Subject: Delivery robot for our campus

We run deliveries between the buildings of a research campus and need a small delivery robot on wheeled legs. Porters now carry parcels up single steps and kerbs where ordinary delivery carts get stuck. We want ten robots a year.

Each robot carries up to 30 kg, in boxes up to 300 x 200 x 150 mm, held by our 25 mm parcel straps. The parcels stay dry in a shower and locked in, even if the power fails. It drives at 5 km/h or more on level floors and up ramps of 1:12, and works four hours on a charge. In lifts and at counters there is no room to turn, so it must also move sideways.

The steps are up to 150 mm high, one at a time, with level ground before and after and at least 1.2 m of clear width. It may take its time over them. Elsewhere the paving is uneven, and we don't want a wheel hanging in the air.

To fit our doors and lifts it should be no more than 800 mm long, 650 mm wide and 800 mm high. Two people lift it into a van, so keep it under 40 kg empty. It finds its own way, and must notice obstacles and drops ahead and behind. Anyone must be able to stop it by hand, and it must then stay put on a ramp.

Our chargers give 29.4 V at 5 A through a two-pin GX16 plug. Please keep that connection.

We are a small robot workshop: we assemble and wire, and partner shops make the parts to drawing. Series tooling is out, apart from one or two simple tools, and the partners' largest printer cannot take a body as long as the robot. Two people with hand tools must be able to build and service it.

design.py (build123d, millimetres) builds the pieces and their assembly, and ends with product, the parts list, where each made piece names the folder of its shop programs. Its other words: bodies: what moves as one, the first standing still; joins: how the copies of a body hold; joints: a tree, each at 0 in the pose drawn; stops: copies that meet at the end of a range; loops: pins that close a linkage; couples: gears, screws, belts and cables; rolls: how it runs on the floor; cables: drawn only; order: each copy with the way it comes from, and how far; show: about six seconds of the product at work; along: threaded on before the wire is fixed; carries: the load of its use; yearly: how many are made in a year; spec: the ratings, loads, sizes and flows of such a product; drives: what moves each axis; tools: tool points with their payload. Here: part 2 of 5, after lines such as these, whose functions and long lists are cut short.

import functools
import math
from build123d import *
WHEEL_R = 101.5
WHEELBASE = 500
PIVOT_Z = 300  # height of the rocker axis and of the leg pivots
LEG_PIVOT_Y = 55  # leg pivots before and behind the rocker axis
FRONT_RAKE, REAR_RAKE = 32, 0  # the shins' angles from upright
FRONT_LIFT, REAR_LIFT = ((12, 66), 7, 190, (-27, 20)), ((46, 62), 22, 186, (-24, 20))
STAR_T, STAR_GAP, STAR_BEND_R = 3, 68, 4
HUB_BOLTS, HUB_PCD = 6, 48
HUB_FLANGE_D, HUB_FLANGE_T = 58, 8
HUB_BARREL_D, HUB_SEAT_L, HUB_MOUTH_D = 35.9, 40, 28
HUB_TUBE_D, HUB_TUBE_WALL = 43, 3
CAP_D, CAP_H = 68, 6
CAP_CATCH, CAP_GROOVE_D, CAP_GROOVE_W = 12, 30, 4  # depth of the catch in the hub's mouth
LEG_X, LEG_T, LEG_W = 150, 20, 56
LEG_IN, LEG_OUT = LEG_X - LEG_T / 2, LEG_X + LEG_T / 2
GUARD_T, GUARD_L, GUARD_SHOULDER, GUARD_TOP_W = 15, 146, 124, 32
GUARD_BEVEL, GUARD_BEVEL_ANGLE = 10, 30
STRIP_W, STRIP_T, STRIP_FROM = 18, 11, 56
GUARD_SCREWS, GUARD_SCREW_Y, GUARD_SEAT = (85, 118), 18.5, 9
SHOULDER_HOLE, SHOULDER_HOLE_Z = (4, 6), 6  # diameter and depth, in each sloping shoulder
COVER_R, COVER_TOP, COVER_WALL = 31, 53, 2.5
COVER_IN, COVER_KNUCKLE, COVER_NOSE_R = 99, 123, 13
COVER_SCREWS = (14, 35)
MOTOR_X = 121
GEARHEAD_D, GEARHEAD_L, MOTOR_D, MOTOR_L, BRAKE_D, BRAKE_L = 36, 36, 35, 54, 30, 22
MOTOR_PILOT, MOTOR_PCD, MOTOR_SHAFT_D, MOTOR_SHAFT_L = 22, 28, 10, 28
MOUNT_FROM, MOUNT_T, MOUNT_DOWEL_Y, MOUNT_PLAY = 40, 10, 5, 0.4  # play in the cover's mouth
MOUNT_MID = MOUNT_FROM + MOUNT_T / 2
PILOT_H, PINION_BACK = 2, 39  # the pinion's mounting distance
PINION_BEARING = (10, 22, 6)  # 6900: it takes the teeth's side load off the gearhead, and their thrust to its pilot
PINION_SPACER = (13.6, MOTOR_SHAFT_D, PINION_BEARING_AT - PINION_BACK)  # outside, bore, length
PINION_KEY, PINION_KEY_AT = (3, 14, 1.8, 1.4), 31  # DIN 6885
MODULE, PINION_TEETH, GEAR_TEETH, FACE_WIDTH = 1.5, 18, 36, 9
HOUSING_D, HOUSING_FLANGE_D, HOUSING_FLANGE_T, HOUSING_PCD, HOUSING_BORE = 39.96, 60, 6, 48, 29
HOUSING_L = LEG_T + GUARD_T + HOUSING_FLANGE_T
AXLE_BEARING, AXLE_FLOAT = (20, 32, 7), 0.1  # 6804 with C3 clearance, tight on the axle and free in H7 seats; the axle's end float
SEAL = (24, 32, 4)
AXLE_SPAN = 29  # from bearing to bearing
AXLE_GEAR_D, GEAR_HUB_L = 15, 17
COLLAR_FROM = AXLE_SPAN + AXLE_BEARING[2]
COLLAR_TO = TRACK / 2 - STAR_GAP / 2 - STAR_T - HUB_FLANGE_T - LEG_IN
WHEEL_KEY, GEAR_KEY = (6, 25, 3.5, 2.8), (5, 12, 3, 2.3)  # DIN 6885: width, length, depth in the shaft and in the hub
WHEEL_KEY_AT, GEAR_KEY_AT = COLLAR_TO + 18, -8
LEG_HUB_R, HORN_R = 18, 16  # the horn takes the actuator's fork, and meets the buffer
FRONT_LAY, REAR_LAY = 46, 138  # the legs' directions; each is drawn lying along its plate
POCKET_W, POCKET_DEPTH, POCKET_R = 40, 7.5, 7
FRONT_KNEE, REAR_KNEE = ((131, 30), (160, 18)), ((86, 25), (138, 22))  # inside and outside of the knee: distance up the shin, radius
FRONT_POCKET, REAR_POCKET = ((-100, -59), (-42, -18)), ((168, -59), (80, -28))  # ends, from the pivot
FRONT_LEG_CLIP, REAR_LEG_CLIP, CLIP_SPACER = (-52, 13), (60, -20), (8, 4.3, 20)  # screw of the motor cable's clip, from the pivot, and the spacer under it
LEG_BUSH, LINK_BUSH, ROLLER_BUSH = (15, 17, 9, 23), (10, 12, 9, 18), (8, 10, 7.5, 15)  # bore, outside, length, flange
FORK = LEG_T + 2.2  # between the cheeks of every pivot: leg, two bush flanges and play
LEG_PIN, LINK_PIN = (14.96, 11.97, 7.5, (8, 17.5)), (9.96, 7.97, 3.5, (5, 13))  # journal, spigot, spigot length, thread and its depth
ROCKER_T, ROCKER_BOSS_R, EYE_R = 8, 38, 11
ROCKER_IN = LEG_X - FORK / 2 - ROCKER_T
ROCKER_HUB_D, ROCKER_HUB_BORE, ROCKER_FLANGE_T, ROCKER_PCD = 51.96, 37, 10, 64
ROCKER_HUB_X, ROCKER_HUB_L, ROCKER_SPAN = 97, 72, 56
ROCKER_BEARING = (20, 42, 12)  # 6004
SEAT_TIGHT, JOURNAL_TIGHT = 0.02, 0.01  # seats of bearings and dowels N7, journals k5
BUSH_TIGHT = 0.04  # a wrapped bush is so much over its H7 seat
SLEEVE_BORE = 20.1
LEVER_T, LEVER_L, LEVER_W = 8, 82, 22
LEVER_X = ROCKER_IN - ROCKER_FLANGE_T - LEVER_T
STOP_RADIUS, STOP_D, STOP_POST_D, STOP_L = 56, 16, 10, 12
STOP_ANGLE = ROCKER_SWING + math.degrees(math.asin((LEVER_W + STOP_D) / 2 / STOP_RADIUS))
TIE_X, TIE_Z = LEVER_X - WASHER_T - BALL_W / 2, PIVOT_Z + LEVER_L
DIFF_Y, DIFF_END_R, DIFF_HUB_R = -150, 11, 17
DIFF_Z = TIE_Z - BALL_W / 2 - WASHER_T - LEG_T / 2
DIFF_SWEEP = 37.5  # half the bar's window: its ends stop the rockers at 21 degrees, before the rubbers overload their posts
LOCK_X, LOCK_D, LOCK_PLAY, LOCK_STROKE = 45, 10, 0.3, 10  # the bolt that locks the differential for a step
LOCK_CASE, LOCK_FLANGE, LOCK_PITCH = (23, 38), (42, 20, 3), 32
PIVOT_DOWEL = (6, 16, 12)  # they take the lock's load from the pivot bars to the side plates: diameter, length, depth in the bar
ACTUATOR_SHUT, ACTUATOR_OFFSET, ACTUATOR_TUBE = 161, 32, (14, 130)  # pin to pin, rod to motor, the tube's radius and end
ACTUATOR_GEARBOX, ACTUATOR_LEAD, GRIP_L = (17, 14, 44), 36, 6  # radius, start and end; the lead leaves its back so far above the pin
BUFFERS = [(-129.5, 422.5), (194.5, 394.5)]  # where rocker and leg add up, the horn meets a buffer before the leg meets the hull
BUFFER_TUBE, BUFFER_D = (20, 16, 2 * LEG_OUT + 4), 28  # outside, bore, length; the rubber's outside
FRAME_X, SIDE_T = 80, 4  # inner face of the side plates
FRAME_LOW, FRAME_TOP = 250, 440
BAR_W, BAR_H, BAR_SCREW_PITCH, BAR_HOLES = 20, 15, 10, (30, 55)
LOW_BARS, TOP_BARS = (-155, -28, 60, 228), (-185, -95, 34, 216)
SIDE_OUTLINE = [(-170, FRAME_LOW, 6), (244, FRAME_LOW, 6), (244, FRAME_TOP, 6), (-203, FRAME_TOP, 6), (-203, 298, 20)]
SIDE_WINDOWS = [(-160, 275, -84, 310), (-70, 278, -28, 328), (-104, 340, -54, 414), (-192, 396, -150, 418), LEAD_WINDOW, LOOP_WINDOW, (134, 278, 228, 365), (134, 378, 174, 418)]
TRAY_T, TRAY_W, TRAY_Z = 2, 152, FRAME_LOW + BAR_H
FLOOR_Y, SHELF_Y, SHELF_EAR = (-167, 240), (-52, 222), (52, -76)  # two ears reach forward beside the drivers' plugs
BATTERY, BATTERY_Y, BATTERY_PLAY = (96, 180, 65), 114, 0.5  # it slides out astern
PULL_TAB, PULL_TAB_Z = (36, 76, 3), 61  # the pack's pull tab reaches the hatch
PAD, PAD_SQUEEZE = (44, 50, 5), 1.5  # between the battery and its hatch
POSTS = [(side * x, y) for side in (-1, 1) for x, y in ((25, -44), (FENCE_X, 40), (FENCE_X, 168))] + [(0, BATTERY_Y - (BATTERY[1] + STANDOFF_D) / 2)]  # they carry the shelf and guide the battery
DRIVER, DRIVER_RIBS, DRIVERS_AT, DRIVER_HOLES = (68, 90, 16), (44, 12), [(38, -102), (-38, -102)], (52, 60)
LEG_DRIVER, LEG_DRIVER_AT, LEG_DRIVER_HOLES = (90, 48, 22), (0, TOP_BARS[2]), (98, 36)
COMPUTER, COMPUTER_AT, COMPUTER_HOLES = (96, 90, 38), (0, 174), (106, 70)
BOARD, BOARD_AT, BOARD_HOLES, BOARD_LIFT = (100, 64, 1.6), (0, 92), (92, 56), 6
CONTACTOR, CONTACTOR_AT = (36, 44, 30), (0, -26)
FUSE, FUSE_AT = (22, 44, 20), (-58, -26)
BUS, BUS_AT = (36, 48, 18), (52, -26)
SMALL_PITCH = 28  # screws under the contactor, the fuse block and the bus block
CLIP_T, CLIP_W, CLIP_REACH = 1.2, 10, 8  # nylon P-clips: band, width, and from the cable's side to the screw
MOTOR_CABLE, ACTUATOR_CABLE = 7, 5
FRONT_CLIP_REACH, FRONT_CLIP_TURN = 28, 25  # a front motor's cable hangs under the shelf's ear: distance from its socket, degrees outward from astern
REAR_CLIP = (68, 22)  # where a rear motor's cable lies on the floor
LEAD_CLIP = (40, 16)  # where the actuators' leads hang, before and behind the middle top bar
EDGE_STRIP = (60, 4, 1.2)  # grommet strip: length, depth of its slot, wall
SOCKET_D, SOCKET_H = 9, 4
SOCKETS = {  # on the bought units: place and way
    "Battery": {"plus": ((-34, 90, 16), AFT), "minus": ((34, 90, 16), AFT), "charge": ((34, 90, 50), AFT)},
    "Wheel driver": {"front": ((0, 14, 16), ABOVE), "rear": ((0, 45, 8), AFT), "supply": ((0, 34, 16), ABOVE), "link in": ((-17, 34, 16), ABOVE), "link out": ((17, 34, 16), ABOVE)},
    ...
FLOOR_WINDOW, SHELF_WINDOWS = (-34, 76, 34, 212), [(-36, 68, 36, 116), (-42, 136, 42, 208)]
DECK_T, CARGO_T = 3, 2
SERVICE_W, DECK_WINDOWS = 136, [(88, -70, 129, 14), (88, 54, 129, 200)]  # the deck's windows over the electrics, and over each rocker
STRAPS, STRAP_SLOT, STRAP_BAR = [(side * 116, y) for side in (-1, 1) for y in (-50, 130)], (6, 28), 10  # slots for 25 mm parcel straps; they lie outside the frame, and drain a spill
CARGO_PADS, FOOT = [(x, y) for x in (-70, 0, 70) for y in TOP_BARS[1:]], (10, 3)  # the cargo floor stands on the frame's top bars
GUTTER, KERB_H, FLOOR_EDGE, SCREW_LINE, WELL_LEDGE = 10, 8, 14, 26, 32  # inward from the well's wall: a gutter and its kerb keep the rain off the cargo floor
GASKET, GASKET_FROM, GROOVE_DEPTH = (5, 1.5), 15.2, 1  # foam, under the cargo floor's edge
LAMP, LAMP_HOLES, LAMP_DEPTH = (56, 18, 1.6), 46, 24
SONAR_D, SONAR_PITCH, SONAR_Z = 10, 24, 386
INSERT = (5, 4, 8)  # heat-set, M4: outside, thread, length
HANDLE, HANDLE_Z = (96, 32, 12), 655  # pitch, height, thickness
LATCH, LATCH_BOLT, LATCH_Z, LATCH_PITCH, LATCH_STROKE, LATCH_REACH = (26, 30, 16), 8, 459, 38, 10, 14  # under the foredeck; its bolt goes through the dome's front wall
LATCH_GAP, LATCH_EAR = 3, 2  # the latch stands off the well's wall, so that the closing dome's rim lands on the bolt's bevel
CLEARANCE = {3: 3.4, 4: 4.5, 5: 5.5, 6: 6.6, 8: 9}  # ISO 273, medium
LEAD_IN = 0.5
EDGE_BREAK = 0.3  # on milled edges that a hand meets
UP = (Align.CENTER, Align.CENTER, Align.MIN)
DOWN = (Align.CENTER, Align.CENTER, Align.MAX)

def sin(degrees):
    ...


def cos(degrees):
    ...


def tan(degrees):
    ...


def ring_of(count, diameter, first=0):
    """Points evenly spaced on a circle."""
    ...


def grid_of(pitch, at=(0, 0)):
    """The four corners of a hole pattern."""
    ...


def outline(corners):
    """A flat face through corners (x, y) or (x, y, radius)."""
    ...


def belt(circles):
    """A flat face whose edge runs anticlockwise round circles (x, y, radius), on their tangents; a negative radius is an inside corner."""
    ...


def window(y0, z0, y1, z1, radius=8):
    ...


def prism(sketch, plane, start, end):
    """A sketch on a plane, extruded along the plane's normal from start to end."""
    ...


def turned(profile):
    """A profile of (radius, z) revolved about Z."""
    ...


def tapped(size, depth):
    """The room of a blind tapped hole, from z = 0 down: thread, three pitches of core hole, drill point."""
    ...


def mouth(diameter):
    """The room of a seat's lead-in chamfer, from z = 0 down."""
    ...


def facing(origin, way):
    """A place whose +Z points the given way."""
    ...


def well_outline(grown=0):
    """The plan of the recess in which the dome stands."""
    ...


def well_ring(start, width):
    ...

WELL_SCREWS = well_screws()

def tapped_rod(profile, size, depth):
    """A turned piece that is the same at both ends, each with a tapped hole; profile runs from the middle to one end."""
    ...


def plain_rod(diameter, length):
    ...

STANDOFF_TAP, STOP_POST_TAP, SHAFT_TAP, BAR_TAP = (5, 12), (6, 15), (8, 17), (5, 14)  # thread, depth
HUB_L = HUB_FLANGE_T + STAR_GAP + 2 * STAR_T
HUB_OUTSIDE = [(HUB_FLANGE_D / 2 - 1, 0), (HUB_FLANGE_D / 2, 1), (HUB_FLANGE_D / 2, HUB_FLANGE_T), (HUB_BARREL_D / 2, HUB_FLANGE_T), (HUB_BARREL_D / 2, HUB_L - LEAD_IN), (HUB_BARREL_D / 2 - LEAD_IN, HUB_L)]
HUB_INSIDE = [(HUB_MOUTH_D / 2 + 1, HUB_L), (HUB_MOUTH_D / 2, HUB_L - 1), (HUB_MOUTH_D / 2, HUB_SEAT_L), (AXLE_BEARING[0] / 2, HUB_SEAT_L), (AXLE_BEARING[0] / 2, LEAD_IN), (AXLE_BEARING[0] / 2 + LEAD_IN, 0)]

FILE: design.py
def make_wheel_hub():
    blank = turned(HUB_OUTSIDE + HUB_INSIDE)
    with BuildPart() as hub:
        add(blank)
        with Locations((0, 0, HUB_L - CAP_CATCH)):
            Cylinder(CAP_GROOVE_D / 2, CAP_GROOVE_W, align=DOWN, mode=Mode.SUBTRACT)
        Box(AXLE_BEARING[0] / 2 + WHEEL_KEY[3], WHEEL_KEY[0], HUB_SEAT_L, align=(Align.MIN, Align.CENTER, Align.MIN), mode=Mode.SUBTRACT)
        with PolarLocations(HUB_PCD / 2, HUB_BOLTS):
            Cylinder(2, HUB_FLANGE_T, align=UP, mode=Mode.SUBTRACT)  # M4
    return hub.part


def tube(outside, bore, length):
    with BuildPart() as part:
        Cylinder(outside / 2, length, align=UP)
        Cylinder(bore / 2, length, align=UP, mode=Mode.SUBTRACT)
    return part.part


def make_hub_tube():
    return tube(HUB_TUBE_D, HUB_TUBE_D - 2 * HUB_TUBE_WALL, STAR_GAP)


def make_hub_cap():
    """It covers the hub's bolts. Four fingers snap into the groove in the hub; their 45 degree backs let go at about 30 N, ten times what a bump gives."""
    finger, barb = HUB_MOUTH_D / 2 - 0.3, HUB_MOUTH_D / 2 + 0.7
    blank = turned([(0, CAP_H), (CAP_D / 2 - 1.5, CAP_H), (CAP_D / 2, CAP_H - 1.5), (CAP_D / 2, 0), (CAP_D / 2 - 2.5, 0), (CAP_D / 2 - 2.5, CAP_H - 1.7), (finger, CAP_H - 1.7),
                    (finger, 0.2 - CAP_CATCH), (barb, -CAP_CATCH - 0.8), (barb, -CAP_CATCH - 1.2), (finger - 0.4, -CAP_CATCH - 3.5), (finger - 1.4, -CAP_CATCH - 3.5), (finger - 1.4, CAP_H - 1.7), (0, CAP_H - 1.7)])
    with BuildPart() as cap:
        add(blank)
        with Locations((0, 0, CAP_H - 3)):
            with PolarLocations(0, 2, angular_range=180):
                Box(HUB_MOUTH_D + 4, 11, 2 * CAP_CATCH, align=DOWN, mode=Mode.SUBTRACT)
    return cap.part


# ================================================================ wheel drive; z runs outward, x up the shin
AXLE_FROM, AXLE_TO = 0.3 - GEAR_HUB_L, COLLAR_TO + HUB_SEAT_L - 0.5
AXLE_JOURNAL = AXLE_BEARING[0] + JOURNAL_TIGHT
AXLE_INNER = [(AXLE_GEAR_D / 2 - LEAD_IN, AXLE_FROM), (AXLE_GEAR_D / 2 - 0.01, AXLE_FROM + LEAD_IN), (AXLE_GEAR_D / 2 - 0.01, 0.3), (AXLE_BEARING[0] / 2 - LEAD_IN, 0.3),
              (AXLE_JOURNAL / 2, 0.3 + LEAD_IN), (AXLE_JOURNAL / 2, COLLAR_FROM), (SEAL[0] / 2 - 0.3, COLLAR_FROM), (SEAL[0] / 2, COLLAR_FROM + 0.8), (SEAL[0] / 2, COLLAR_TO)]
AXLE_OUTER = [(SEAL[0] / 2, COLLAR_TO), (AXLE_BEARING[0] / 2 - 0.01, COLLAR_TO), (AXLE_BEARING[0] / 2 - 0.01, AXLE_TO - LEAD_IN), (AXLE_BEARING[0] / 2 - LEAD_IN, AXLE_TO)]
AXLE_KEYS = [(WHEEL_KEY, WHEEL_KEY_AT, AXLE_BEARING[0]), (GEAR_KEY, GEAR_KEY_AT, AXLE_GEAR_D)]
AXLE_INNER_TAP = (6, 13)


def make_axle():
    blank, inner, outer = turned([(0, AXLE_FROM), *AXLE_INNER, *AXLE_OUTER[1:], (0, AXLE_TO)]), tapped(*AXLE_INNER_TAP), tapped(*SHAFT_TAP)
    with BuildPart() as axle:
        add(blank)
        add([facing((0, 0, AXLE_FROM), (0, 0, -1)) * inner, Pos(0, 0, AXLE_TO) * outer], mode=Mode.SUBTRACT)
        for (width, length, depth, _), z, diameter in AXLE_KEYS:
            with BuildSketch(Plane((diameter / 2 - depth, 0, z), x_dir=(0, 0, 1), z_dir=(1, 0, 0))):
                SlotOverall(length, width)
            extrude(amount=depth, mode=Mode.SUBTRACT)
    return axle.part


def seated_bore(bearing, bore, span, length, tight=SEAT_TIGHT, play=0):
    """The inside of a housing with a bearing seat at each end, from the top down."""
    seat, shoulder = (bearing[1] - tight) / 2, span - play
    return [(seat + LEAD_IN, length), (seat, length - LEAD_IN), (seat, shoulder), (bore / 2, shoulder), (bore / 2, bearing[2]), (seat, bearing[2]), (seat, LEAD_IN), (seat + LEAD_IN, 0)]


HOUSING_OUTSIDE = [(HOUSING_D / 2 - LEAD_IN, 0), (HOUSING_D / 2, LEAD_IN), (HOUSING_D / 2, HOUSING_L - HOUSING_FLANGE_T), (HOUSING_FLANGE_D / 2, HOUSING_L - HOUSING_FLANGE_T),
                   (HOUSING_FLANGE_D / 2, HOUSING_L - LEAD_IN), (HOUSING_FLANGE_D / 2 - LEAD_IN, HOUSING_L)]
HOUSING_INSIDE = seated_bore(AXLE_BEARING, HOUSING_BORE, AXLE_SPAN, HOUSING_L, 0, AXLE_FLOAT)
HOUSING_SCREWS = ring_of(4, HOUSING_PCD)
HOUSING_SEAT = round(HOUSING_D)
SINK_D = 9  # for ISO 10642 M4


def make_axle_housing():
    blank = turned(HOUSING_OUTSIDE + HOUSING_INSIDE)
    with BuildPart() as housing:
        add(blank)
        with Locations(*[(x, y, HOUSING_L) for x, y in HOUSING_SCREWS]):
            CounterSinkHole(CLEARANCE[4] / 2, SINK_D / 2, HOUSING_FLANGE_T, 90)
    return housing.part


AXLE_SLEEVE = (23.5, SLEEVE_BORE, AXLE_SPAN - AXLE_BEARING[2])  # outside, bore, length


def make_axle_sleeve():
    return tube(*AXLE_SLEEVE)


MOUNT_SCREWS = [(MOUNT_MID, side * GUARD_SCREW_Y) for side in (-1, 1)]
MOUNT_DOWELS = [(MOUNT_MID, side * MOUNT_DOWEL_Y) for side in (-1, 1)]
RAIL_SCREWS = [(s, side * GUARD_SCREW_Y) for s in GUARD_SCREWS for side in (-1, 1)]
COVER_TAP, MOUNT_TAP, DOWEL = (3, 7.5), (5, 13), (4, 16, 6)  # the dowel: diameter, length, depth in the mount


def guard_outline():
    return belt([(0, 0, LEG_W / 2), (GUARD_SHOULDER, 6 - LEG_W / 2, 6), (GUARD_L - 4, 4 - GUARD_TOP_W / 2, 4), (GUARD_L - 4, GUARD_TOP_W / 2 - 4, 4), (GUARD_SHOULDER, LEG_W / 2 - 6, 6)])


def strip_outline(play=0, past=0):
    return belt([(STRIP_FROM + STRIP_W / 2, 0, STRIP_W / 2 - play), (GUARD_L + past, play - STRIP_W / 2, 0), (GUARD_L + past, STRIP_W / 2 - play, 0)])


def guard_bevel():
    run = GUARD_BEVEL / tan(GUARD_BEVEL_ANGLE)
    return prism(outline([(GUARD_L - run, GUARD_T), (GUARD_L, GUARD_T - GUARD_BEVEL), (GUARD_L, GUARD_T)]), Plane.XZ, -LEG_W, LEG_W)


def shoulder_holes():
    """Middle and outward direction of each of the guard's shoulders."""
    edge = guard_outline().edges().filter_by(GeomType.LINE).sort_by_distance((GUARD_SHOULDER + 12, LEG_W / 2 - 6, 0))[0]
    middle, along = edge @ 0.5, edge % 0.5
    return [(Vector(middle.X, side * middle.Y, SHOULDER_HOLE_Z), Vector(abs(along.Y), side * abs(along.X))) for side in (-1, 1)]


def make_leg_guard():
    """The outer cheek of the shin: it lengthens the seat of the axle housing and carries the rub strip."""
    shape, groove, bevel, hole = guard_outline(), strip_outline(), guard_bevel(), tapped(*COVER_TAP)
    lead_in, shoulders, (d, depth) = mouth(HOUSING_SEAT), shoulder_holes(), SHOULDER_HOLE
    blind = turned([(0, 0), (d / 2, 0), (d / 2, -depth), (0, -depth - d / 2 * tan(31))])
    with BuildPart() as guard:
        extrude(shape, GUARD_T)
        extrude(Pos(0, 0, GUARD_T) * groove, -STRIP_T, mode=Mode.SUBTRACT)
        add(bevel, mode=Mode.SUBTRACT)
        back, _, front = guard.faces().filter_by(Plane.XY).sort_by(Axis.Z)
        slopes = guard.faces().filter_by(lambda face: 0.1 < face.normal_at().Z < 0.9)
        chamfer([edge for face in (back, front, *slopes) for edge in face.edges()], EDGE_BREAK)
        with Locations((0, 0, GUARD_T)):
            Hole(HOUSING_SEAT / 2)
            add(lead_in, mode=Mode.SUBTRACT)
            with Locations(*HOUSING_SCREWS):
                Hole(CLEARANCE[4] / 2)
            with Locations(*MOUNT_SCREWS, *RAIL_SCREWS):
                CounterBoreHole(CLEARANCE[5] / 2, 5, GUARD_T - GUARD_SEAT)
        with Locations(*[facing((s, side * LEG_W / 2, GUARD_T / 2), (0, side, 0)) for s in COVER_SCREWS for side in (-1, 1)]):
            add(hole, mode=Mode.SUBTRACT)
        with Locations(*[facing(*shoulder) for shoulder in shoulders]):
            add(blind, mode=Mode.SUBTRACT)
    return guard.part


def make_rub_strip():
    shape, bevel = strip_outline(0.3), guard_bevel()
    with BuildPart() as strip:
        extrude(Pos(0, 0, GUARD_T) * shape, -STRIP_T)
        add(bevel, mode=Mode.SUBTRACT)
    return strip.part


MOUNT_FOOT = LEG_IN - MOTOR_X
MOTOR_SCREWS = ring_of(4, MOTOR_PCD, 45)
MOUNT_HOLES = {"bearing seat": (PINION_BEARING[1] - SEAT_TIGHT, [(0, 0)]), "motor screws": (CLEARANCE[3], MOTOR_SCREWS)}
DOWEL_SEAT, DOWEL_SEAT_D = DOWEL[2] + 0.3, DOWEL[0] - SEAT_TIGHT


def mount_outline():
    """It is the gear cover's end wall too."""
    half = [(MOUNT_FOOT, LEG_W / 2, 0), (COVER_KNUCKLE + 1 - MOTOR_X, LEG_W / 2, 2), (COVER_IN + COVER_WALL + MOUNT_PLAY - MOTOR_X, COVER_NOSE_R - 1.3 - MOUNT_PLAY / 2, 1)]
    return outline(half + [(x, -y, radius) for x, y, radius in reversed(half)])


def make_pinion_spacer():
    return tube(*PINION_SPACER)


def make_motor_mount():
    """z is the motor's axis; the edge at +x stands on the leg."""
    blank, hole = plate_with(mount_outline(), MOUNT_T, MOUNT_HOLES), tapped(*MOUNT_TAP)
    r = DOWEL_SEAT_D / 2
    seat = turned([(0, 0), (r + LEAD_IN, 0), (r, -LEAD_IN), (r, -DOWEL_SEAT), (r - 0.1, -DOWEL_SEAT), (r - 0.1, -DOWEL_SEAT - 0.6), (0, -DOWEL_SEAT - 1.3)])
    with BuildPart() as mount:
        add(blank)
        with Locations(*[facing((MOUNT_FOOT, y, MOUNT_T / 2), (1, 0, 0)) for _, y in MOUNT_SCREWS]):
            add(hole, mode=Mode.SUBTRACT)
        with Locations(*[facing((MOUNT_FOOT, y, MOUNT_T / 2), (1, 0, 0)) for _, y in MOUNT_DOWELS]):
            add(seat, mode=Mode.SUBTRACT)
    return mount.part


def make_gear_cover():
    """The blue shoe round the bevel gears, packed with waterproof grease; z = 0 is its inner face."""
    deep, knuckle, wall, pad = LEG_OUT + GUARD_T - COVER_IN, COVER_KNUCKLE - COVER_IN, COVER_WALL, LEG_W / 2 + 0.15
    half = [(0, 0), (COVER_NOSE_R, 0, 3), (COVER_R, knuckle, 3), (COVER_R, deep), (pad, deep), (pad, deep - GUARD_T), (COVER_R - wall, deep - GUARD_T - 2),
            (COVER_R - wall, knuckle + 0.8), (COVER_NOSE_R - 1.3, wall), (0, wall)]
    section = Plane.YZ * outline(half)
    with BuildPart() as cover:
        revolve(section, Axis.Z, 180)
        extrude([section.face(), section.mirror(Plane.XZ).face()], COVER_TOP, dir=(1, 0, 0))
        with Locations(*[(s, 0, deep - GUARD_T / 2) for s in COVER_SCREWS]):
            Cylinder(CLEARANCE[3] / 2, 2 * COVER_R, rotation=(90, 0, 0), mode=Mode.SUBTRACT)
    return cover.part


# ================================================================ legs; x runs astern and y up, from the leg's pivot
def shin(front):
    """The shin's own plane: origin on the axle, x up the shin, y toward the bow."""
    rake, way = (FRONT_RAKE, -1) if front else (REAR_RAKE, 1)
    return Plane((way * (WHEELBASE / 2 - LEG_PIVOT_Y), WHEEL_R - PIVOT_Z, 0), x_dir=(sin(rake), cos(rake), 0), z_dir=(0, 0, 1))


def on_shin(front, points):
    return [tuple(shin(front).from_local_coords(point))[:2] for point in points]


def lift(front):
    return FRONT_LIFT if front else REAR_LIFT


def horn(front):
    """The actuator's pin on the leg."""
    ((y, z), dip, length, _), way = lift(front), -1 if front else 1
    return y + way * (length * cos(dip) - LEG_PIVOT_Y), z - length * sin(dip)


def leg_outline(front):
    (inside_s, inside_r), (outside_s, outside_r) = FRONT_KNEE if front else REAR_KNEE
    way = 1 if front else -1
    axle, inside, outside = on_shin(front, [(0, 0), (inside_s, -way * (LEG_W / 2 + inside_r)), (outside_s, way * (LEG_W / 2 - outside_r))])
    axle, inside, outside, hub, boss = (*axle, LEG_W / 2), (*inside, -inside_r), (*outside, outside_r), (0, 0, LEG_HUB_R), (*horn(front), HORN_R)
    if front:
        return belt([axle, inside, hub, (-90, 39, -14), boss, (-105, -14, -10), outside])
    return belt([axle, outside, (199, -16, -20), boss, (131, 2, -16), hub, inside])


def laid(front):
    """From the side view to the leg's own frame."""
    return Rot(0, 0, -(FRONT_LAY if front else REAR_LAY))


def leg_pocket(front):
    start, end = (Vector(point) for point in (FRONT_POCKET if front else REAR_POCKET))
    return Plane((start + end) / 2, x_dir=end - start, z_dir=(0, 0, 1)) * RectangleRounded((end - start).length, POCKET_W, POCKET_R, mode=Mode.PRIVATE)


def leg_clip(front):
    return FRONT_LEG_CLIP if front else REAR_LEG_CLIP


def leg_holes(front):
    """Diameter and centres of the through holes in the leg's own frame, by what they take."""
    holes = {"housing seat": (HOUSING_SEAT, on_shin(front, [(0, 0)])), "pivot bush seat": (LEG_BUSH[1], [(0, 0)]), "link bush seat": (LINK_BUSH[1], [horn(front)]),
             "dowel seat": (DOWEL[0] + 0.03, on_shin(front, MOUNT_DOWELS)), "mount screws": (CLEARANCE[5], on_shin(front, MOUNT_SCREWS)),
             "M4": (4, on_shin(front, HOUSING_SCREWS) + [leg_clip(front)]), "M5": (5, on_shin(front, RAIL_SCREWS))}
    return {name: (diameter, [tuple((laid(front) * Pos(point)).position)[:2] for point in centres]) for name, (diameter, centres) in holes.items()}


def plate_with(shape, thickness, holes, both_ways=False):
    """A flat piece with a table of through holes. Its seats have a lead-in on top, or on both faces."""
    lead_ins = [(mouth(diameter), centres) for name, (diameter, centres) in holes.items() if name.endswith("seat")]
    with BuildPart() as plate:
        extrude(shape, thickness)
        for diameter, centres in holes.values():
            with Locations(*centres):
                Cylinder(diameter / 2, thickness, align=UP, mode=Mode.SUBTRACT)
        for lead_in, centres in lead_ins:
            with Locations(*[Pos(*centre, thickness) for centre in centres], *[Pos(centre) * Rot(180, 0, 0) for centre in centres if both_ways]):
                add(lead_in, mode=Mode.SUBTRACT)
    return plate.part


def leg(front):
    """Shin and thigh in one plate, pocketed on both faces, so that it serves on either side."""
    blank, pocket = plate_with(laid(front) * leg_outline(front), LEG_T, leg_holes(front), both_ways=True), laid(front) * leg_pocket(front)
    with BuildPart() as plate:
        add(blank)
        for floor in (0, LEG_T - POCKET_DEPTH):
            extrude(Pos(0, 0, floor) * pocket, POCKET_DEPTH, mode=Mode.SUBTRACT)
        sides = plate.faces().sort_by(SortBy.AREA)[-2:]
        chamfer([edge for side in sides for rim in side.wires().sort_by(SortBy.LENGTH)[-2:] for edge in rim.edges()], EDGE_BREAK)  # outline and pocket
    return plate.part


def make_front_leg():
    return leg(True)


def make_rear_leg():
    return leg(False)


# ================================================================ rockers and differential
ROCKER_SEAT = round(ROCKER_HUB_D)
ROCKER_SCREWS = ring_of(4, ROCKER_PCD, 45)
LEG_PIVOTS = [(-LEG_PIVOT_Y, 0), (LEG_PIVOT_Y, 0)]
ANCHORS = [FRONT_LIFT[0], REAR_LIFT[0]]
ROCKER_HOLES = {"hub seat": (ROCKER_SEAT, [(0, 0)]), "leg pin seat": (round(LEG_PIN[1]), LEG_PIVOTS), "link pin seat": (round(LINK_PIN[1]), ANCHORS), "M5": (5, ROCKER_SCREWS)}
LEVER_HOLES = {"hub seat": (ROCKER_SEAT, [(0, 0)]), "ball screw": (8.2, [(0, LEVER_L)]), "hub screws": (CLEARANCE[5], ROCKER_SCREWS)}
DIFF_HOLES = {"bush seat": (LEG_BUSH[1], [(0, 0)]), "lock seat": (LOCK_D + LOCK_PLAY, [(LOCK_X, 0)]), "M8": (8, [(-TIE_X, 0), (TIE_X, 0)])}


def rocker_outline():
    """A beam for the legs' pivots, with a tower for the actuators' anchors that is cut back round their gearboxes."""
    boss, (front, rear), (front_eye, rear_eye) = (0, 0, ROCKER_BOSS_R), [(*pivot, LEG_HUB_R) for pivot in LEG_PIVOTS], [(*anchor, EYE_R) for anchor in ANCHORS]
    return belt([front, boss, rear, (50, 36, -14), rear_eye, front_eye, (3, 47, -7), boss])


def lever_outline():
    root = LEVER_W / 2 + 5
    height = math.sqrt((ROCKER_BOSS_R + 5.01) ** 2 - root ** 2)
    return belt([(0, 0, ROCKER_BOSS_R), (root, height, -5), (0, LEVER_L, LEVER_W / 2), (-root, height, -5)])


def diff_outline():
    return belt([(-TIE_X, 0, DIFF_END_R), (0, 0, DIFF_HUB_R), (TIE_X, 0, DIFF_END_R), (0, 0, DIFF_HUB_R)])


def make_rocker_plate():
    return plate_with(rocker_outline(), ROCKER_T, ROCKER_HOLES)


def make_rocker_lever():
    return plate_with(lever_outline(), LEVER_T, LEVER_HOLES)


def make_differential_bar():
    return plate_with(diff_outline(), LEG_T, DIFF_HOLES, both_ways=True)


def pin_profile(pin):
    journal, spigot, length, _ = pin
    return [(journal / 2, FORK / 2 - 0.3), (journal / 2 - 0.3, FORK / 2), (spigot / 2, FORK / 2), (spigot / 2, FORK / 2 + length - 0.3), (spigot / 2 - 0.3, FORK / 2 + length)]


def make_leg_pin():
    return tapped_rod(pin_profile(LEG_PIN), *LEG_PIN[3])


def make_link_pin():
    return tapped_rod(pin_profile(LINK_PIN), *LINK_PIN[3])


ROCKER_FLANGE_AT = ROCKER_IN - ROCKER_FLANGE_T - ROCKER_HUB_X
ROCKER_HUB_OUTSIDE = [(ROCKER_HUB_D / 2 - LEAD_IN, 0), (ROCKER_HUB_D / 2, LEAD_IN), (ROCKER_HUB_D / 2, ROCKER_FLANGE_AT), (ROCKER_BOSS_R, ROCKER_FLANGE_AT), (ROCKER_BOSS_R, ROCKER_FLANGE_AT + ROCKER_FLANGE_T),
                      (ROCKER_HUB_D / 2, ROCKER_FLANGE_AT + ROCKER_FLANGE_T), (ROCKER_HUB_D / 2, ROCKER_HUB_L - LEAD_IN), (ROCKER_HUB_D / 2 - LEAD_IN, ROCKER_HUB_L)]
ROCKER_HUB_INSIDE = seated_bore(ROCKER_BEARING, ROCKER_HUB_BORE, ROCKER_SPAN, ROCKER_HUB_L)


def make_rocker_hub():
    blank = turned(ROCKER_HUB_OUTSIDE + ROCKER_HUB_INSIDE)
    with BuildPart() as hub:
        add(blank)
        with Locations(*[(x, y, ROCKER_FLANGE_AT) for x, y in ROCKER_SCREWS]):
            Cylinder(CLEARANCE[5] / 2, ROCKER_FLANGE_T, align=UP, mode=Mode.SUBTRACT)
    return hub.part


ROCKER_SLEEVE = (26, SLEEVE_BORE, ROCKER_SPAN - ROCKER_BEARING[2])
ROCKER_COLLAR = (26, SLEEVE_BORE, ROCKER_HUB_X - FRAME_X - SIDE_T)
SHAFT_TUBE = (25, 21, 2 * FRAME_X)
SHAFT_END = ROCKER_HUB_X + ROCKER_SPAN + ROCKER_BEARING[2]
SHAFT_D, SHAFT_L = ROCKER_BEARING[0] - 0.02, 2 * SHAFT_END - 1  # the standing inner rings slide on
STOP_POST_L = LEVER_X + LEVER_T + 1 - FRAME_X - SIDE_T
STOPS_AT = [(side * STOP_RADIUS * sin(STOP_ANGLE), PIVOT_Z + STOP_RADIUS * cos(STOP_ANGLE)) for side in (-1, 1)]


def make_rocker_sleeve():
    return tube(*ROCKER_SLEEVE)


def make_rocker_collar():
    return tube(*ROCKER_COLLAR)


def make_shaft_tube():
    return tube(*SHAFT_TUBE)


def make_cross_shaft():
    return tapped_rod(plain_rod(SHAFT_D, SHAFT_L), *SHAFT_TAP)


def make_stop_post():
    blank, hole = turned([(0, 0), (STOP_POST_D / 2, 0), (STOP_POST_D / 2, STOP_POST_L - 1), (STOP_POST_D / 2 - 1, STOP_POST_L), (0, STOP_POST_L)]), tapped(*STOP_POST_TAP)
    with BuildPart() as post:
        add(blank)
        add(facing((0, 0, 0), (0, 0, -1)) * hole, mode=Mode.SUBTRACT)
    return post.part


def make_stop_rubber():
    return tube(STOP_D, STOP_POST_D, STOP_L)


BUFFER_SLEEVE = (BUFFER_D, BUFFER_TUBE[0], BUFFER_TUBE[2] / 2 - FRAME_X - SIDE_T)


def make_buffer_tube():
    return tube(*BUFFER_TUBE)


def make_buffer_sleeve():
    """Rubber from the side plate to the tube's end: it cushions the horn, and keeps the tube in the frame."""
    return tube(*BUFFER_SLEEVE)


# ================================================================ frame
PIVOT_SCREWS, PIVOT_DOWELS = ([(DIFF_Y + way * side * BAR_SCREW_PITCH / 2, DIFF_Z + side * (FORK + BAR_H) / 2) for side in (-1, 1)] for way in (1, -1))
CROSS_BARS = [(y, FRAME_LOW + BAR_H / 2) for y in LOW_BARS] + [(y, FRAME_TOP - BAR_H / 2) for y in TOP_BARS]
BAR_SCREWS = [(y + side * BAR_SCREW_PITCH / 2, z) for y, z in CROSS_BARS for side in (-1, 1)] + PIVOT_SCREWS
READER, READER_PITCH, RING_D, RING_W = (26, 14, 21), 18, 64, 8
READER_Z = PIVOT_Z + RING_D / 2 + 0.6 + READER[1] / 2
READER_SCREWS = [(side * READER_PITCH / 2, READER_Z) for side in (-1, 1)]
SIDE_HOLES = {"shaft seat": (ROCKER_BEARING[0], [(0, PIVOT_Z)]), "dowel seat": (PIVOT_DOWEL[0] + 0.03, PIVOT_DOWELS), "bars": (CLEARANCE[5], BAR_SCREWS), "stops": (CLEARANCE[6], STOPS_AT),
              "buffers": (BUFFER_TUBE[0] + 0.3, BUFFERS), "reader": (CLEARANCE[3], READER_SCREWS), "cable": (6, [(0, READER_Z)])}
FLOOR_SCREWS = [(side * BAR_HOLES[1], y) for side in (-1, 1) for y in (LOW_BARS[0], LOW_BARS[1], LOW_BARS[3])]
DRIVER_SCREWS = [point for at in DRIVERS_AT for point in grid_of(DRIVER_HOLES, at)]
SMALL_SCREWS = [(x, y + end * SMALL_PITCH / 2) for x, y in (CONTACTOR_AT, FUSE_AT, BUS_AT) for end in (-1, 1)]
UNIT_SCREWS = {"Leg driver": grid_of(LEG_DRIVER_HOLES, LEG_DRIVER_AT), "Control board": grid_of(BOARD_HOLES, BOARD_AT), "Computer": grid_of(COMPUTER_HOLES, COMPUTER_AT)}
SHELF_STUDS = [point for points in UNIT_SCREWS.values() for point in points]
DECK_SCREWS = [(side * BAR_HOLES[1], y) for side in (-1, 1) for y in TOP_BARS[1:]]
FRONT_CLIP = Vector(DRIVERS_AT[0]) + Vector(SOCKETS["Wheel driver"]["front"][0]) + Vector(sin(FRONT_CLIP_TURN), cos(FRONT_CLIP_TURN)) * FRONT_CLIP_REACH
EAR_CLIPS = [((side * FRONT_CLIP.X, FRONT_CLIP.Y), (side * cos(FRONT_CLIP_TURN), -sin(FRONT_CLIP_TURN), 0)) for side in (-1, 1)]  # the cable's place, and the way to the screw
FLOOR_CLIPS = [((side * REAR_CLIP[0], REAR_CLIP[1]), (-side, 0, 0)) for side in (-1, 1)]
EAR_SCREWS, FLOOR_NUTS = ([tuple(Vector(at) + Vector(way) * (MOTOR_CABLE / 2 + CLIP_REACH))[:2] for at, way in clips] for clips in (EAR_CLIPS, FLOOR_CLIPS))
FLOOR_HOLES = {"bars and posts": (CLEARANCE[5], FLOOR_SCREWS + POSTS), "drivers": (CLEARANCE[4], DRIVER_SCREWS), "nuts": (5.4, FLOOR_NUTS)}
SHELF_HOLES = {"posts": (CLEARANCE[5], POSTS), "switchgear": (CLEARANCE[4], SMALL_SCREWS), "standoffs": (4.2, SHELF_STUDS), "cable clips": (CLEARANCE[4], EAR_SCREWS)}
DECK_HOLES = {"bars": (CLEARANCE[5], DECK_SCREWS), "nuts": (5.4, WELL_SCREWS)}
CARGO_HOLES = {"screws": (CLEARANCE[4], WELL_SCREWS)}

def side_outline():
    sweep = window(DIFF_Y - DIFF_SWEEP, DIFF_Z - LEG_T / 2 - 1.5, DIFF_Y + DIFF_SWEEP, DIFF_Z + LEG_T / 2 + 1.5, 1)
    return outline(SIDE_OUTLINE) - [window(*corners) for corners in SIDE_WINDOWS] - sweep


def floor_outline():
    return window(-TRAY_W / 2, FLOOR_Y[0], TRAY_W / 2, FLOOR_Y[1], 4) - window(*FLOOR_WINDOW)


def shelf_outline():
    half = [(SHELF_EAR[0], SHELF_Y[0], 6), (*SHELF_EAR, 3), (TRAY_W / 2, SHELF_EAR[1], 3), (TRAY_W / 2, SHELF_Y[1], 4)]
    return outline(half + [(-x, y, radius) for x, y, radius in reversed(half)]) - [window(*corners) for corners in SHELF_WINDOWS]


def deck_outline():
    service = [window(-SERVICE_W / 2, fore + BAR_W / 2 + 3, SERVICE_W / 2, aft - BAR_W / 2 - 3) for fore, aft in zip(TOP_BARS[1:], TOP_BARS[2:])]
    return well_outline(-FLOOR_EDGE) - service - [window(*corners) for x0, y0, x1, y1 in DECK_WINDOWS for corners in ((x0, y0, x1, y1), (-x1, y0, -x0, y1))]


def cargo_outline():
    (width, length), apart = STRAP_SLOT, (STRAP_BAR + STRAP_SLOT[0]) / 2
    slots = [window(x + side * apart - width / 2, y - length / 2, x + side * apart + width / 2, y + length / 2, 2) for x, y in STRAPS for side in (-1, 1)]
    return well_outline(-FLOOR_EDGE) - slots


def gasket_outline():
    return well_ring(GASKET_FROM, GASKET[0])


def make_floor_gasket():
    return plate_with(gasket_outline(), GASKET[1], {})


def make_side_plate():
    return plate_with(side_outline(), SIDE_T, SIDE_HOLES)


def make_floor_tray():
    return plate_with(floor_outline(), TRAY_T, FLOOR_HOLES)


def make_shelf():
    return plate_with(shelf_outline(), TRAY_T, SHELF_HOLES)


def make_cargo_deck():
    return plate_with(deck_outline(), DECK_T, DECK_HOLES)


def make_cargo_floor():
    return plate_with(cargo_outline(), CARGO_T, CARGO_HOLES)


BAR_ENDS = [(end * FRAME_X, side * BAR_SCREW_PITCH / 2) for end in (-1, 1) for side in (-1, 1)]
PIVOT_BAR_SCREWS, PIVOT_BAR_DOWELS, PIVOT_DOWEL_SEAT = BAR_ENDS[::2], BAR_ENDS[1::2], (PIVOT_DOWEL[0] - SEAT_TIGHT, PIVOT_DOWEL[2] + 1)
BAR_TAPS = [(side * x, 0) for side in (-1, 1) for x in BAR_HOLES]
CLIP_TAPS = grid_of((2 * LEAD_CLIP[0], 2 * (LEAD_CLIP[1] - ACTUATOR_CABLE / 2 - CLIP_REACH)))
CROSS_BAR_HOLES = {"M5": (5, BAR_TAPS), "M4": (4, CLIP_TAPS)}
PIVOT_BAR_HOLES = {"leg pin seat": (round(LEG_PIN[1]), [(0, 0)]), "lock seat": (LOCK_D, [(LOCK_X, 0)]), "M4": (4, [(LOCK_X + side * LOCK_PITCH / 2, 0) for side in (-1, 1)])}


def frame_bar(holes, screws, dowels=()):
    blank, hole = plate_with(Rectangle(2 * FRAME_X, BAR_W, mode=Mode.PRIVATE), BAR_H, holes), tapped(*BAR_TAP)
    r, depth = PIVOT_DOWEL_SEAT[0] / 2, PIVOT_DOWEL_SEAT[1]
    seat = turned([(0, 0), (r + LEAD_IN, 0), (r, -LEAD_IN), (r, -depth), (0, -depth - r * tan(20))])
    with BuildPart() as bar:
        add(blank)
        add([facing((x, y, BAR_H / 2), (x, 0, 0)) * room for room, ends in ((hole, screws), (seat, dowels)) for x, y in ends], mode=Mode.SUBTRACT)
    return bar.part


def make_cross_bar():
    return frame_bar(CROSS_BAR_HOLES, BAR_ENDS)


def make_pivot_bar():
    return frame_bar(PIVOT_BAR_HOLES, PIVOT_BAR_SCREWS, PIVOT_BAR_DOWELS)


def pad_outline():
    return window(-PAD[0] / 2, -PAD[1] / 2, PAD[0] / 2, PAD[1] / 2, 3)


def make_battery_pad():
    return plate_with(pad_outline(), PAD[2], {})


def make_control_board():
    return plate_with(window(-BOARD[0] / 2, -BOARD[1] / 2, BOARD[0] / 2, BOARD[1] / 2, 3), BOARD[2], {"screws": (3.2, grid_of(BOARD_HOLES))})


def make_lamp_board():
    return plate_with(window(-LAMP[0] / 2, -LAMP[1] / 2, LAMP[0] / 2, LAMP[1] / 2, 2), LAMP[2], {"screws": (3.2, [(-LAMP_HOLES / 2, 0), (LAMP_HOLES / 2, 0)])})


# ================================================================ bought parts
HEADS = {"ISO4762": {3: (5.5, 3, 2.5), 4: (7, 4, 3), 5: (8.5, 5, 4), 6: (10, 6, 5), 8: (13, 8, 6)},
         "ISO7380": {3: (5.7, 1.65, 2), 4: (7.6, 2.2, 2.5), 5: (9.5, 2.75, 3), 6: (10.5, 3.3, 4), 8: (14, 4.4, 5)},
         "ISO10642": {4: (8.96, 2.48, 2.5)}, "ISO4026": {4: (4, 4, 2)}}  # head diameter, height, key


def make_screw(standard, size, length):
    (head, height, key), r, tip = HEADS[standard][size], size / 2, size * 0.12
    top = height if standard in ("ISO4762", "ISO7380") else 0
    with BuildPart() as screw:
        with BuildSketch(Plane.XZ):
            with BuildLine():
                Polyline((0, top), (0, -length), (r - tip, -length), (r, tip - length))
                if standard == "ISO4762":
                    Polyline((r, tip - length), (r, 0), (head / 2, 0), (head / 2, top * 0.9), (head * 0.45, top), (0, top))
                elif standard == "ISO7380":
                    Polyline((r, tip - length), (r, 0), (head / 2, 0), (head / 2, top * 0.15))
                    RadiusArc((head / 2, top * 0.15), (key * 0.62, top), -head * 0.5)
                    Line((key * 0.62, top), (0, top))
                else:
                    Polyline((r, tip - length), (r, -height), (head / 2, 0), (0, 0))
            make_face()
        revolve(axis=Axis.Z)
        with BuildSketch(Plane.XY.offset(top)):
            RegularPolygon(key / 2, 6, major_radius=False)
        extrude(amount=-height * 0.55, mode=Mode.SUBTRACT)
    return screw.part


FLANGES = {5: (11.8, 1), 8: (17.8, 1.5)}  # ISO 7380-2: diameter, thickness


def make_flanged_screw(size, length):
    plain = make_screw("ISO7380", size, length)
    with BuildPart() as screw:
        add(plain)
        Cylinder(FLANGES[size][0] / 2, FLANGES[size][1], align=UP)
    return screw.part


def make_tapping_screw(length):
    body = turned([(0, -length), (0.3, -length), (1.45, 2.3 - length), (1.45, 0), (2.75, 0), (2.75, 1.4), (1.8, 2.4), (0, 2.4)])
    with BuildPart() as screw:
        add(body)
        with Locations((0, 0, 2.4)):
            with PolarLocations(0, 2, angular_range=180):
                Box(3, 0.7, 1.4, align=DOWN, mode=Mode.SUBTRACT)
    return screw.part


def make_nut(size, flats, height, collar=0):
    with BuildPart() as nut:
        with BuildSketch():
            RegularPolygon(flats / 2, 6, major_radius=False)
        extrude(amount=height)
        if collar:
            with Locations((0, 0, height)):
                Cone(flats * 0.47, flats * 0.4, collar, align=UP)
        Hole(size / 2)
    return nut.part


def make_clinch_nut():
    return turned([(2, -0.9), (2.7, -0.9), (2.7, 0), (3.95, 0), (3.95, 2), (2, 2)])


def make_insert():
    outside, bore, length = INSERT
    return turned([(bore / 2, -length), (outside / 2, -length), (outside / 2, 0), (bore / 2, 0)])


def make_plain_pin(diameter, start, end):
    return turned([(0, start), (diameter / 2 - 0.4, start), (diameter / 2, start + 0.4), (diameter / 2, end - 0.4), (diameter / 2 - 0.4, end), (0, end)])


def make_foot():
    return turned([(0, 0), (FOOT[0] / 2, 0), (FOOT[0] / 2 - 0.8, -FOOT[1]), (0, -FOOT[1])])


def make_key(key):
    with BuildPart() as part:
        with BuildSketch():
            SlotOverall(key[1], key[0])
        extrude(amount=key[0])
    return part.part


def make_bush(bush):
    """Its flange seats on z = 0, the body goes down."""
    bore, outside, length, flange = (bush[0] / 2, (bush[1] + BUSH_TIGHT) / 2, bush[2], bush[3] / 2)
    return turned([(bore, 1 - length), (outside - 0.2, 1 - length), (outside, 1.6 - length), (outside, 0), (flange, 0), (flange, 1), (bore + 0.5, 1), (bore, 0.5)])


def make_bearing_ring(bearing, outer):
    bore, outside, width = bearing
    split = bore + 0.32 * (outside - bore)
    return tube(outside, split + 0.5, width) if outer else tube(split, bore, width)


def make_seal():
    """Drawn free: its lip is 0.4 under the axle, its rubber case 0.2 over the seat."""
    bore, outside, width = SEAL[0] / 2 - 0.2, SEAL[1] / 2 + 0.1, SEAL[2]
    return turned([(outside - 0.3, 0), (outside, 0.4), (outside, width), (bore + 1, width), (bore, 1), (bore + 0.8, 0.2), (bore + 1.8, width - 1), (outside - 1, width - 1), (outside - 1, 0)])


def bevel_gear(teeth, mate, hub_d, front, back, bore, first):
    """A straight bevel gear, 20 degrees; the cones' apex is the origin, the hub lies toward +z."""
    cone, distance = math.degrees(math.atan2(teeth, mate)), MODULE * math.hypot(teeth, mate) / 2
    along, out = Vector(sin(cone), 0, cos(cone)), Vector(cos(cone), 0, -sin(cone))
    heel, toe, virtual = along * distance, 1 - FACE_WIDTH / distance, MODULE * teeth / 2 / cos(cone)

    def flank(height, side):
        pressure = math.acos(min(1, virtual * cos(20) / (virtual + height)))
        turn = (math.pi * MODULE / 2 + 0.12) / 2 / virtual + math.tan(pressure) - pressure - (tan(20) - math.radians(20))
        return heel + out * ((virtual + height) * math.cos(turn) - virtual) + Vector(0, side * (virtual + height) * math.sin(turn), 0)

    def gap(scale):
        left, right = ([flank(MODULE * height, side) * scale for height in (-1.25, -0.6, 0.3, 1.2)] for side in (-1, 1))
        return Wire([Edge.make_line(left[0], left[1]), Edge.make_three_point_arc(*left[1:]), Edge.make_line(left[3], right[3]),
                     Edge.make_three_point_arc(*right[:0:-1]), Edge.make_line(right[1], right[0]), Edge.make_line(right[0], left[0])])

    tip, root = heel + out * MODULE, heel - out * 1.7 * MODULE
    rim = [(point.X, point.Z) for point in (root * toe, tip * toe, tip, root)]
    nose = [(bore / 2, front), (hub_d / 2, front), (hub_d / 2, rim[0][1])] if front else [(bore / 2, rim[0][1])]
    blank, tooth_gap = turned([*nose, *rim, (hub_d / 2, rim[-1][1]), (hub_d / 2, back), (bore / 2, back)]), Solid.make_loft([gap(toe - 0.03), gap(1.03)], ruled=True)
    with BuildPart() as gear:
        add(blank)
        with PolarLocations(0, teeth, first):
            add(tooth_gap, mode=Mode.SUBTRACT)
    return gear.part


PINION_HUB_D, PINION_SCREW_AT = 20, 34


def make_bevel_gear():
    blank = bevel_gear(GEAR_TEETH, PINION_TEETH, AXLE_SLEEVE[0], MOUNT_FOOT - GEAR_HUB_L, MOUNT_FOOT, AXLE_GEAR_D, 0)
    with BuildPart() as gear:
        add(blank)
        Box(AXLE_GEAR_D / 2 + GEAR_KEY[3], GEAR_KEY[0], MOUNT_FOOT, align=(Align.MIN, Align.CENTER, Align.MIN), mode=Mode.SUBTRACT)
    return gear.part


def make_bevel_pinion():
    blank = bevel_gear(PINION_TEETH, GEAR_TEETH, PINION_HUB_D, 0, PINION_BACK, MOTOR_SHAFT_D, 180 / PINION_TEETH)
    with BuildPart() as pinion:
        add(blank)
        Box(PINION_KEY[0], MOTOR_SHAFT_D / 2 + PINION_KEY[3], MOUNT_FROM, align=(Align.CENTER, Align.MIN, Align.MIN), mode=Mode.SUBTRACT)
        with Locations(facing((0, 0, PINION_SCREW_AT), (-1, 0, 0))):
            Cylinder(2, PINION_HUB_D, align=UP, mode=Mode.SUBTRACT)
    return pinion.part


def make_gearhead():
    """The gear motor's face lies on z = 0, and its shaft points down. Only the pilot's rim meets the pinion's bearing."""
    body = turned([(MOTOR_SHAFT_D / 2 + 0.05, 0.5 - PILOT_H), (9, 0.5 - PILOT_H), (9, -PILOT_H), (MOTOR_PILOT / 2 - 0.02, -PILOT_H),
                   (MOTOR_PILOT / 2 - 0.02, 0), (GEARHEAD_D / 2 - 0.5, 0), (GEARHEAD_D / 2, 0.5), (GEARHEAD_D / 2, GEARHEAD_L - 0.5),
                   (GEARHEAD_D / 2 - 0.5, GEARHEAD_L), (0, GEARHEAD_L), (0, 12), (MOTOR_SHAFT_D / 2 + 0.05, 12)])
    with BuildPart() as gearhead:
        add(body)
        with Locations(*MOTOR_SCREWS):
            Cylinder(1.5, 8, align=UP, mode=Mode.SUBTRACT)
    return gearhead.part


def make_motor_can():
    r = MOTOR_D / 2
    body = turned([(0, 0), (r, 0), (r, MOTOR_L - 1), (r - 1, MOTOR_L), (0, MOTOR_L)])
    with BuildPart() as can:
        add(body)
        with Locations((0, 0, MOTOR_L - 11)):
            with PolarLocations(r, 4, 45):
                Box(3, 9, 5, mode=Mode.SUBTRACT)  # vents
    return can.part


def make_motor_brake():
    r = BRAKE_D / 2
    return turned([(0, 0), (r, 0), (r, BRAKE_L - 2), (r - 2, BRAKE_L), (0, BRAKE_L)])


def make_motor_shaft():
    with BuildPart() as shaft:
        with Locations((0, 0, -MOTOR_SHAFT_L)):
            Cylinder(MOTOR_SHAFT_D / 2 - 0.01, MOTOR_SHAFT_L + 11.9, align=UP)
        with BuildSketch(Plane((0, MOTOR_SHAFT_D / 2 - PINION_KEY[2], PINION_KEY_AT - MOUNT_FROM - MOUNT_T), x_dir=(0, 0, 1), z_dir=(0, 1, 0))):
            SlotOverall(PINION_KEY[1], PINION_KEY[0])
        extrude(amount=PINION_KEY[2], mode=Mode.SUBTRACT)
    return shaft.part


def make_actuator_case():
    """The anchor pin lies along x at the origin, the rod points along +z, the motor lies at +y."""
    radius, start, end = ACTUATOR_GEARBOX
    with BuildPart() as case:
        with BuildSketch(Plane.XY.offset(start)):
            with Locations((0, ACTUATOR_OFFSET / 2)):
                SlotCenterToCenter(ACTUATOR_OFFSET, 2 * radius, rotation=90)
        extrude(amount=end - start)
        fillet(case.edges().group_by(Axis.Z)[0], 2.5)
        Box(FORK - 0.2, 2 * EYE_R, start + 3, align=UP)
        Cylinder(EYE_R, FORK - 0.2, rotation=(0, 90, 0))
        Cylinder(LINK_BUSH[0] / 2, FORK, rotation=(0, 90, 0), mode=Mode.SUBTRACT)
        with Locations((0, 0, end)):
            Cylinder(ACTUATOR_TUBE[0], ACTUATOR_TUBE[1] - end, align=UP)
            Cylinder(10.05, ACTUATOR_TUBE[1], align=UP, mode=Mode.SUBTRACT)
        with Locations((0, ACTUATOR_OFFSET, end)):
            Cylinder(radius - 1, 56, align=UP)
    return case.part


def make_actuator_cord_grip():
    """It stands on the gearbox's back."""
    return turned([(ACTUATOR_CABLE / 2, 0), (5, 0), (3.5, GRIP_L), (ACTUATOR_CABLE / 2, GRIP_L)])


def make_actuator_rod():
    """The fork's pin lies along x at the origin."""
    with BuildPart() as rod:
        Cylinder(10, ACTUATOR_SHUT - ACTUATOR_GEARBOX[2] - 1, align=DOWN)
        Box(FORK + 8, 2 * EYE_R, ACTUATOR_SHUT - ACTUATOR_TUBE[1] - 1, align=DOWN)
        Cylinder(EYE_R, FORK + 8, rotation=(0, 90, 0))
        Box(FORK, 24, 50, mode=Mode.SUBTRACT)
        Cylinder(LINK_BUSH[0] / 2, 2 * FORK, rotation=(0, 90, 0), mode=Mode.SUBTRACT)
    return rod.part


def make_latch_solenoid():
    """The bolt comes out of its face at the origin, toward +y."""
    with BuildPart() as case:
        with Locations((0, -LATCH[1] / 2)):
            Box(*LATCH)
            Box(LATCH_PITCH + 9, 10, LATCH_EAR)
            with GridLocations(LATCH_PITCH, 0, 2, 1):
                Hole(1.6)
        Box(LATCH_BOLT, LATCH[1] - 4, LATCH_BOLT, align=(Align.CENTER, Align.MAX, Align.CENTER), mode=Mode.SUBTRACT)
    return case.part


def make_latch_bolt():
    """The closing dome pushes it back by its 45 degree bevel."""
    side = LATCH_BOLT - 0.1
    with BuildPart() as bolt:
        Box(side, LATCH_REACH, side, align=(Align.CENTER, Align.MAX, Align.CENTER))
        Cylinder(side / 2 - 0.05, LATCH_REACH, rotation=(-90, 0, 0), align=UP)
        split(bisect_by=Plane((0, LATCH_REACH, 1 - side / 2), z_dir=(0, -1, -1)))
    return bolt.part


def make_handle():
    """It stands on z = 0."""
    pitch, height, thickness = HANDLE
    with BuildPart() as handle:
        with BuildSketch(Plane.XZ):
            RectangleRounded(pitch + thickness, 2 * height, 12)
            RectangleRounded(pitch - thickness, 2 * height - 16, 5, mode=Mode.SUBTRACT)
        extrude(amount=thickness / 2, both=True)
        split(bisect_by=Plane.XY)
        fillet([edge for edge in handle.edges() if edge.center().Z > 1 and abs(edge.center().Y) > 1], 2.5)
        with GridLocations(pitch, 0, 2, 1):
            Cylinder(2, 10, align=UP, mode=Mode.SUBTRACT)
    return handle.part


LOCK_GUIDED = 25  # the bolt's length inside its case


def make_lock_solenoid():
    """Its flange seats on z = 0; the bolt comes out toward +z."""
    with BuildPart() as case:
        Box(*LOCK_FLANGE, align=DOWN)
        fillet(case.edges().filter_by(Axis.Z), 5)
        Cylinder(LOCK_CASE[0] / 2, LOCK_CASE[1], align=DOWN)
        Cylinder(LOCK_D / 2, LOCK_GUIDED, align=DOWN, mode=Mode.SUBTRACT)
        with GridLocations(LOCK_PITCH, 0, 2, 1):
            Hole(CLEARANCE[4] / 2)
    return case.part


def make_lock_bolt():
    r = LOCK_D / 2 - 0.025
    return turned([(0, -LOCK_GUIDED), (r, -LOCK_GUIDED), (r, BAR_H - 1), (r - 1, BAR_H), (0, BAR_H)])


CLIP_LEGS = 2 * CLIP_T + 0.2


def make_p_clip(cable):
    """Its lower leg lies on z = 0; the cable runs along y above x = 0, and the screw is at +x."""
    r, bend, screw = (cable + CLIP_T) / 2, 1 + CLIP_T / 2, cable / 2 + CLIP_REACH
    centre, upper, end = r + CLIP_T / 2, CLIP_LEGS - CLIP_T / 2, screw + CLIP_W / 2
    fall = math.degrees(math.asin((centre - upper - bend) / (r + bend)))
    with BuildPart() as clip:
        with BuildLine(Plane.XZ) as path:
            Line((end, CLIP_T / 2), (0, CLIP_T / 2))
            CenterArc((0, centre), r, -90, -270 - fall)
            CenterArc(((r + bend) * cos(fall), upper + bend), bend, 180 - fall, 90 + fall)
            Line(((r + bend) * cos(fall), upper), (end, upper))
        with BuildSketch(Plane((end, 0, CLIP_T / 2), x_dir=(0, 1, 0), z_dir=(-1, 0, 0))):
            Rectangle(CLIP_W, CLIP_T)
        sweep(path=path.line)
        with Locations((screw, 0)):
            Cylinder(2.2, 10, mode=Mode.SUBTRACT)
        fillet(clip.edges().filter_by(Axis.Z).group_by(Axis.X)[-1], 0.4 * CLIP_W)
    return clip.part


def make_edge_strip():
    """Its slot's floor lies on z = 0, on a plate's edge that runs along y."""
    length, depth, wall = EDGE_STRIP
    with BuildPart() as strip:
        with BuildSketch(Plane.XZ) as section:
            with Locations((0, wall)):
                Rectangle(SIDE_T + 2 * wall, depth + wall, align=(Align.CENTER, Align.MAX))
            fillet(section.vertices().group_by(Axis.Y)[-1], wall)
            Rectangle(SIDE_T, depth, align=(Align.CENTER, Align.MAX), mode=Mode.SUBTRACT)
            chamfer(section.vertices().group_by(Axis.Y)[0].sort_by(Axis.X)[1:3], LEAD_IN)
        extrude(amount=length / 2, both=True)
    return strip.part


def case_with(size, radius, holes=(), thread=4, depth=7, sockets=None):
    """A bought unit's case, standing on z = 0, with its keyed sockets, and tapped holes in its underside."""
    with BuildPart() as case:
        Box(*size, align=UP)
        fillet(case.edges().filter_by(Axis.Z), radius)
        chamfer(case.edges().group_by(Axis.Z)[-1], min(radius / 2, 1.5))
        if holes:
            with Locations(*holes):
                Cylinder(thread / 2, depth, align=UP, mode=Mode.SUBTRACT)
        for at, way in SOCKETS.get(sockets, {}).values():
            with Locations(facing(at, way)):
                Cylinder(SOCKET_D / 2, SOCKET_H, align=UP)
                Box(SOCKET_D / 2 + 1, 2, SOCKET_H, align=(Align.MIN, Align.CENTER, Align.MIN))
    return case.part


SMALL_HOLES = [(0, -SMALL_PITCH / 2), (0, SMALL_PITCH / 2)]
READER_HOLES = [(-READER_PITCH / 2, 0), (READER_PITCH / 2, 0)]
ANTENNA, ANTENNA_X = (40, 36, 13), -50


def make_wheel_driver():
    """Its sockets stand on the low half, behind the heat sink."""
    body, (length, height) = case_with(DRIVER, 3, grid_of(DRIVER_HOLES), sockets="Wheel driver"), DRIVER_RIBS
    with BuildPart() as driver:
        add(body)
        with Locations((0, 2 + (length - DRIVER[1]) / 2, DRIVER[2])):
            with GridLocations(7, 0, 9, 1):
                Box(3.5, length, height, align=UP)
    return driver.part


def flanged_case(name, size, holes):
    body = case_with(size, 6, sockets=name)
    with BuildPart() as case:
        add(body)
        Box(holes[0] + 9, holes[1] + 8, 2, align=UP)
        with Locations(*grid_of(holes)):
            Hole(CLEARANCE[3] / 2)
    return case.part


def make_computer():
    body = flanged_case("Computer", COMPUTER, COMPUTER_HOLES)
    with BuildPart() as computer:
        add(body)
        with Locations((0, 7, COMPUTER[2])):
            with GridLocations(7, 0, 12, 1):
                Box(3.5, 64, 9, align=DOWN, mode=Mode.SUBTRACT)  # cooling ribs
    return computer.part


def make_battery():
    body, (width, reach, thickness) = case_with(BATTERY, 5, sockets="Battery"), PULL_TAB
    with BuildPart() as battery:
        add(body)
        with BuildSketch(Plane.XY.offset(PULL_TAB_Z)):
            with Locations((0, BATTERY[1] / 2)):
                SlotOverall(2 * reach, width, rotation=90)
            with Locations((0, (BATTERY[1] - width) / 2 + reach)):
                Circle(width / 2 - 6, mode=Mode.SUBTRACT)
        extrude(amount=thickness)
    return battery.part


def make_sonar():
    """Two transducers on a small board; their faces lie 1 under z = 0."""
    with BuildPart() as sonar:
        with Locations((0, 0, -12)):
            Box(SONAR_PITCH + 14, 14, 5, align=DOWN)
            with GridLocations(SONAR_PITCH, 0, 2, 1):
                Cylinder(SONAR_D / 2, 11, align=UP)
    return sonar.part
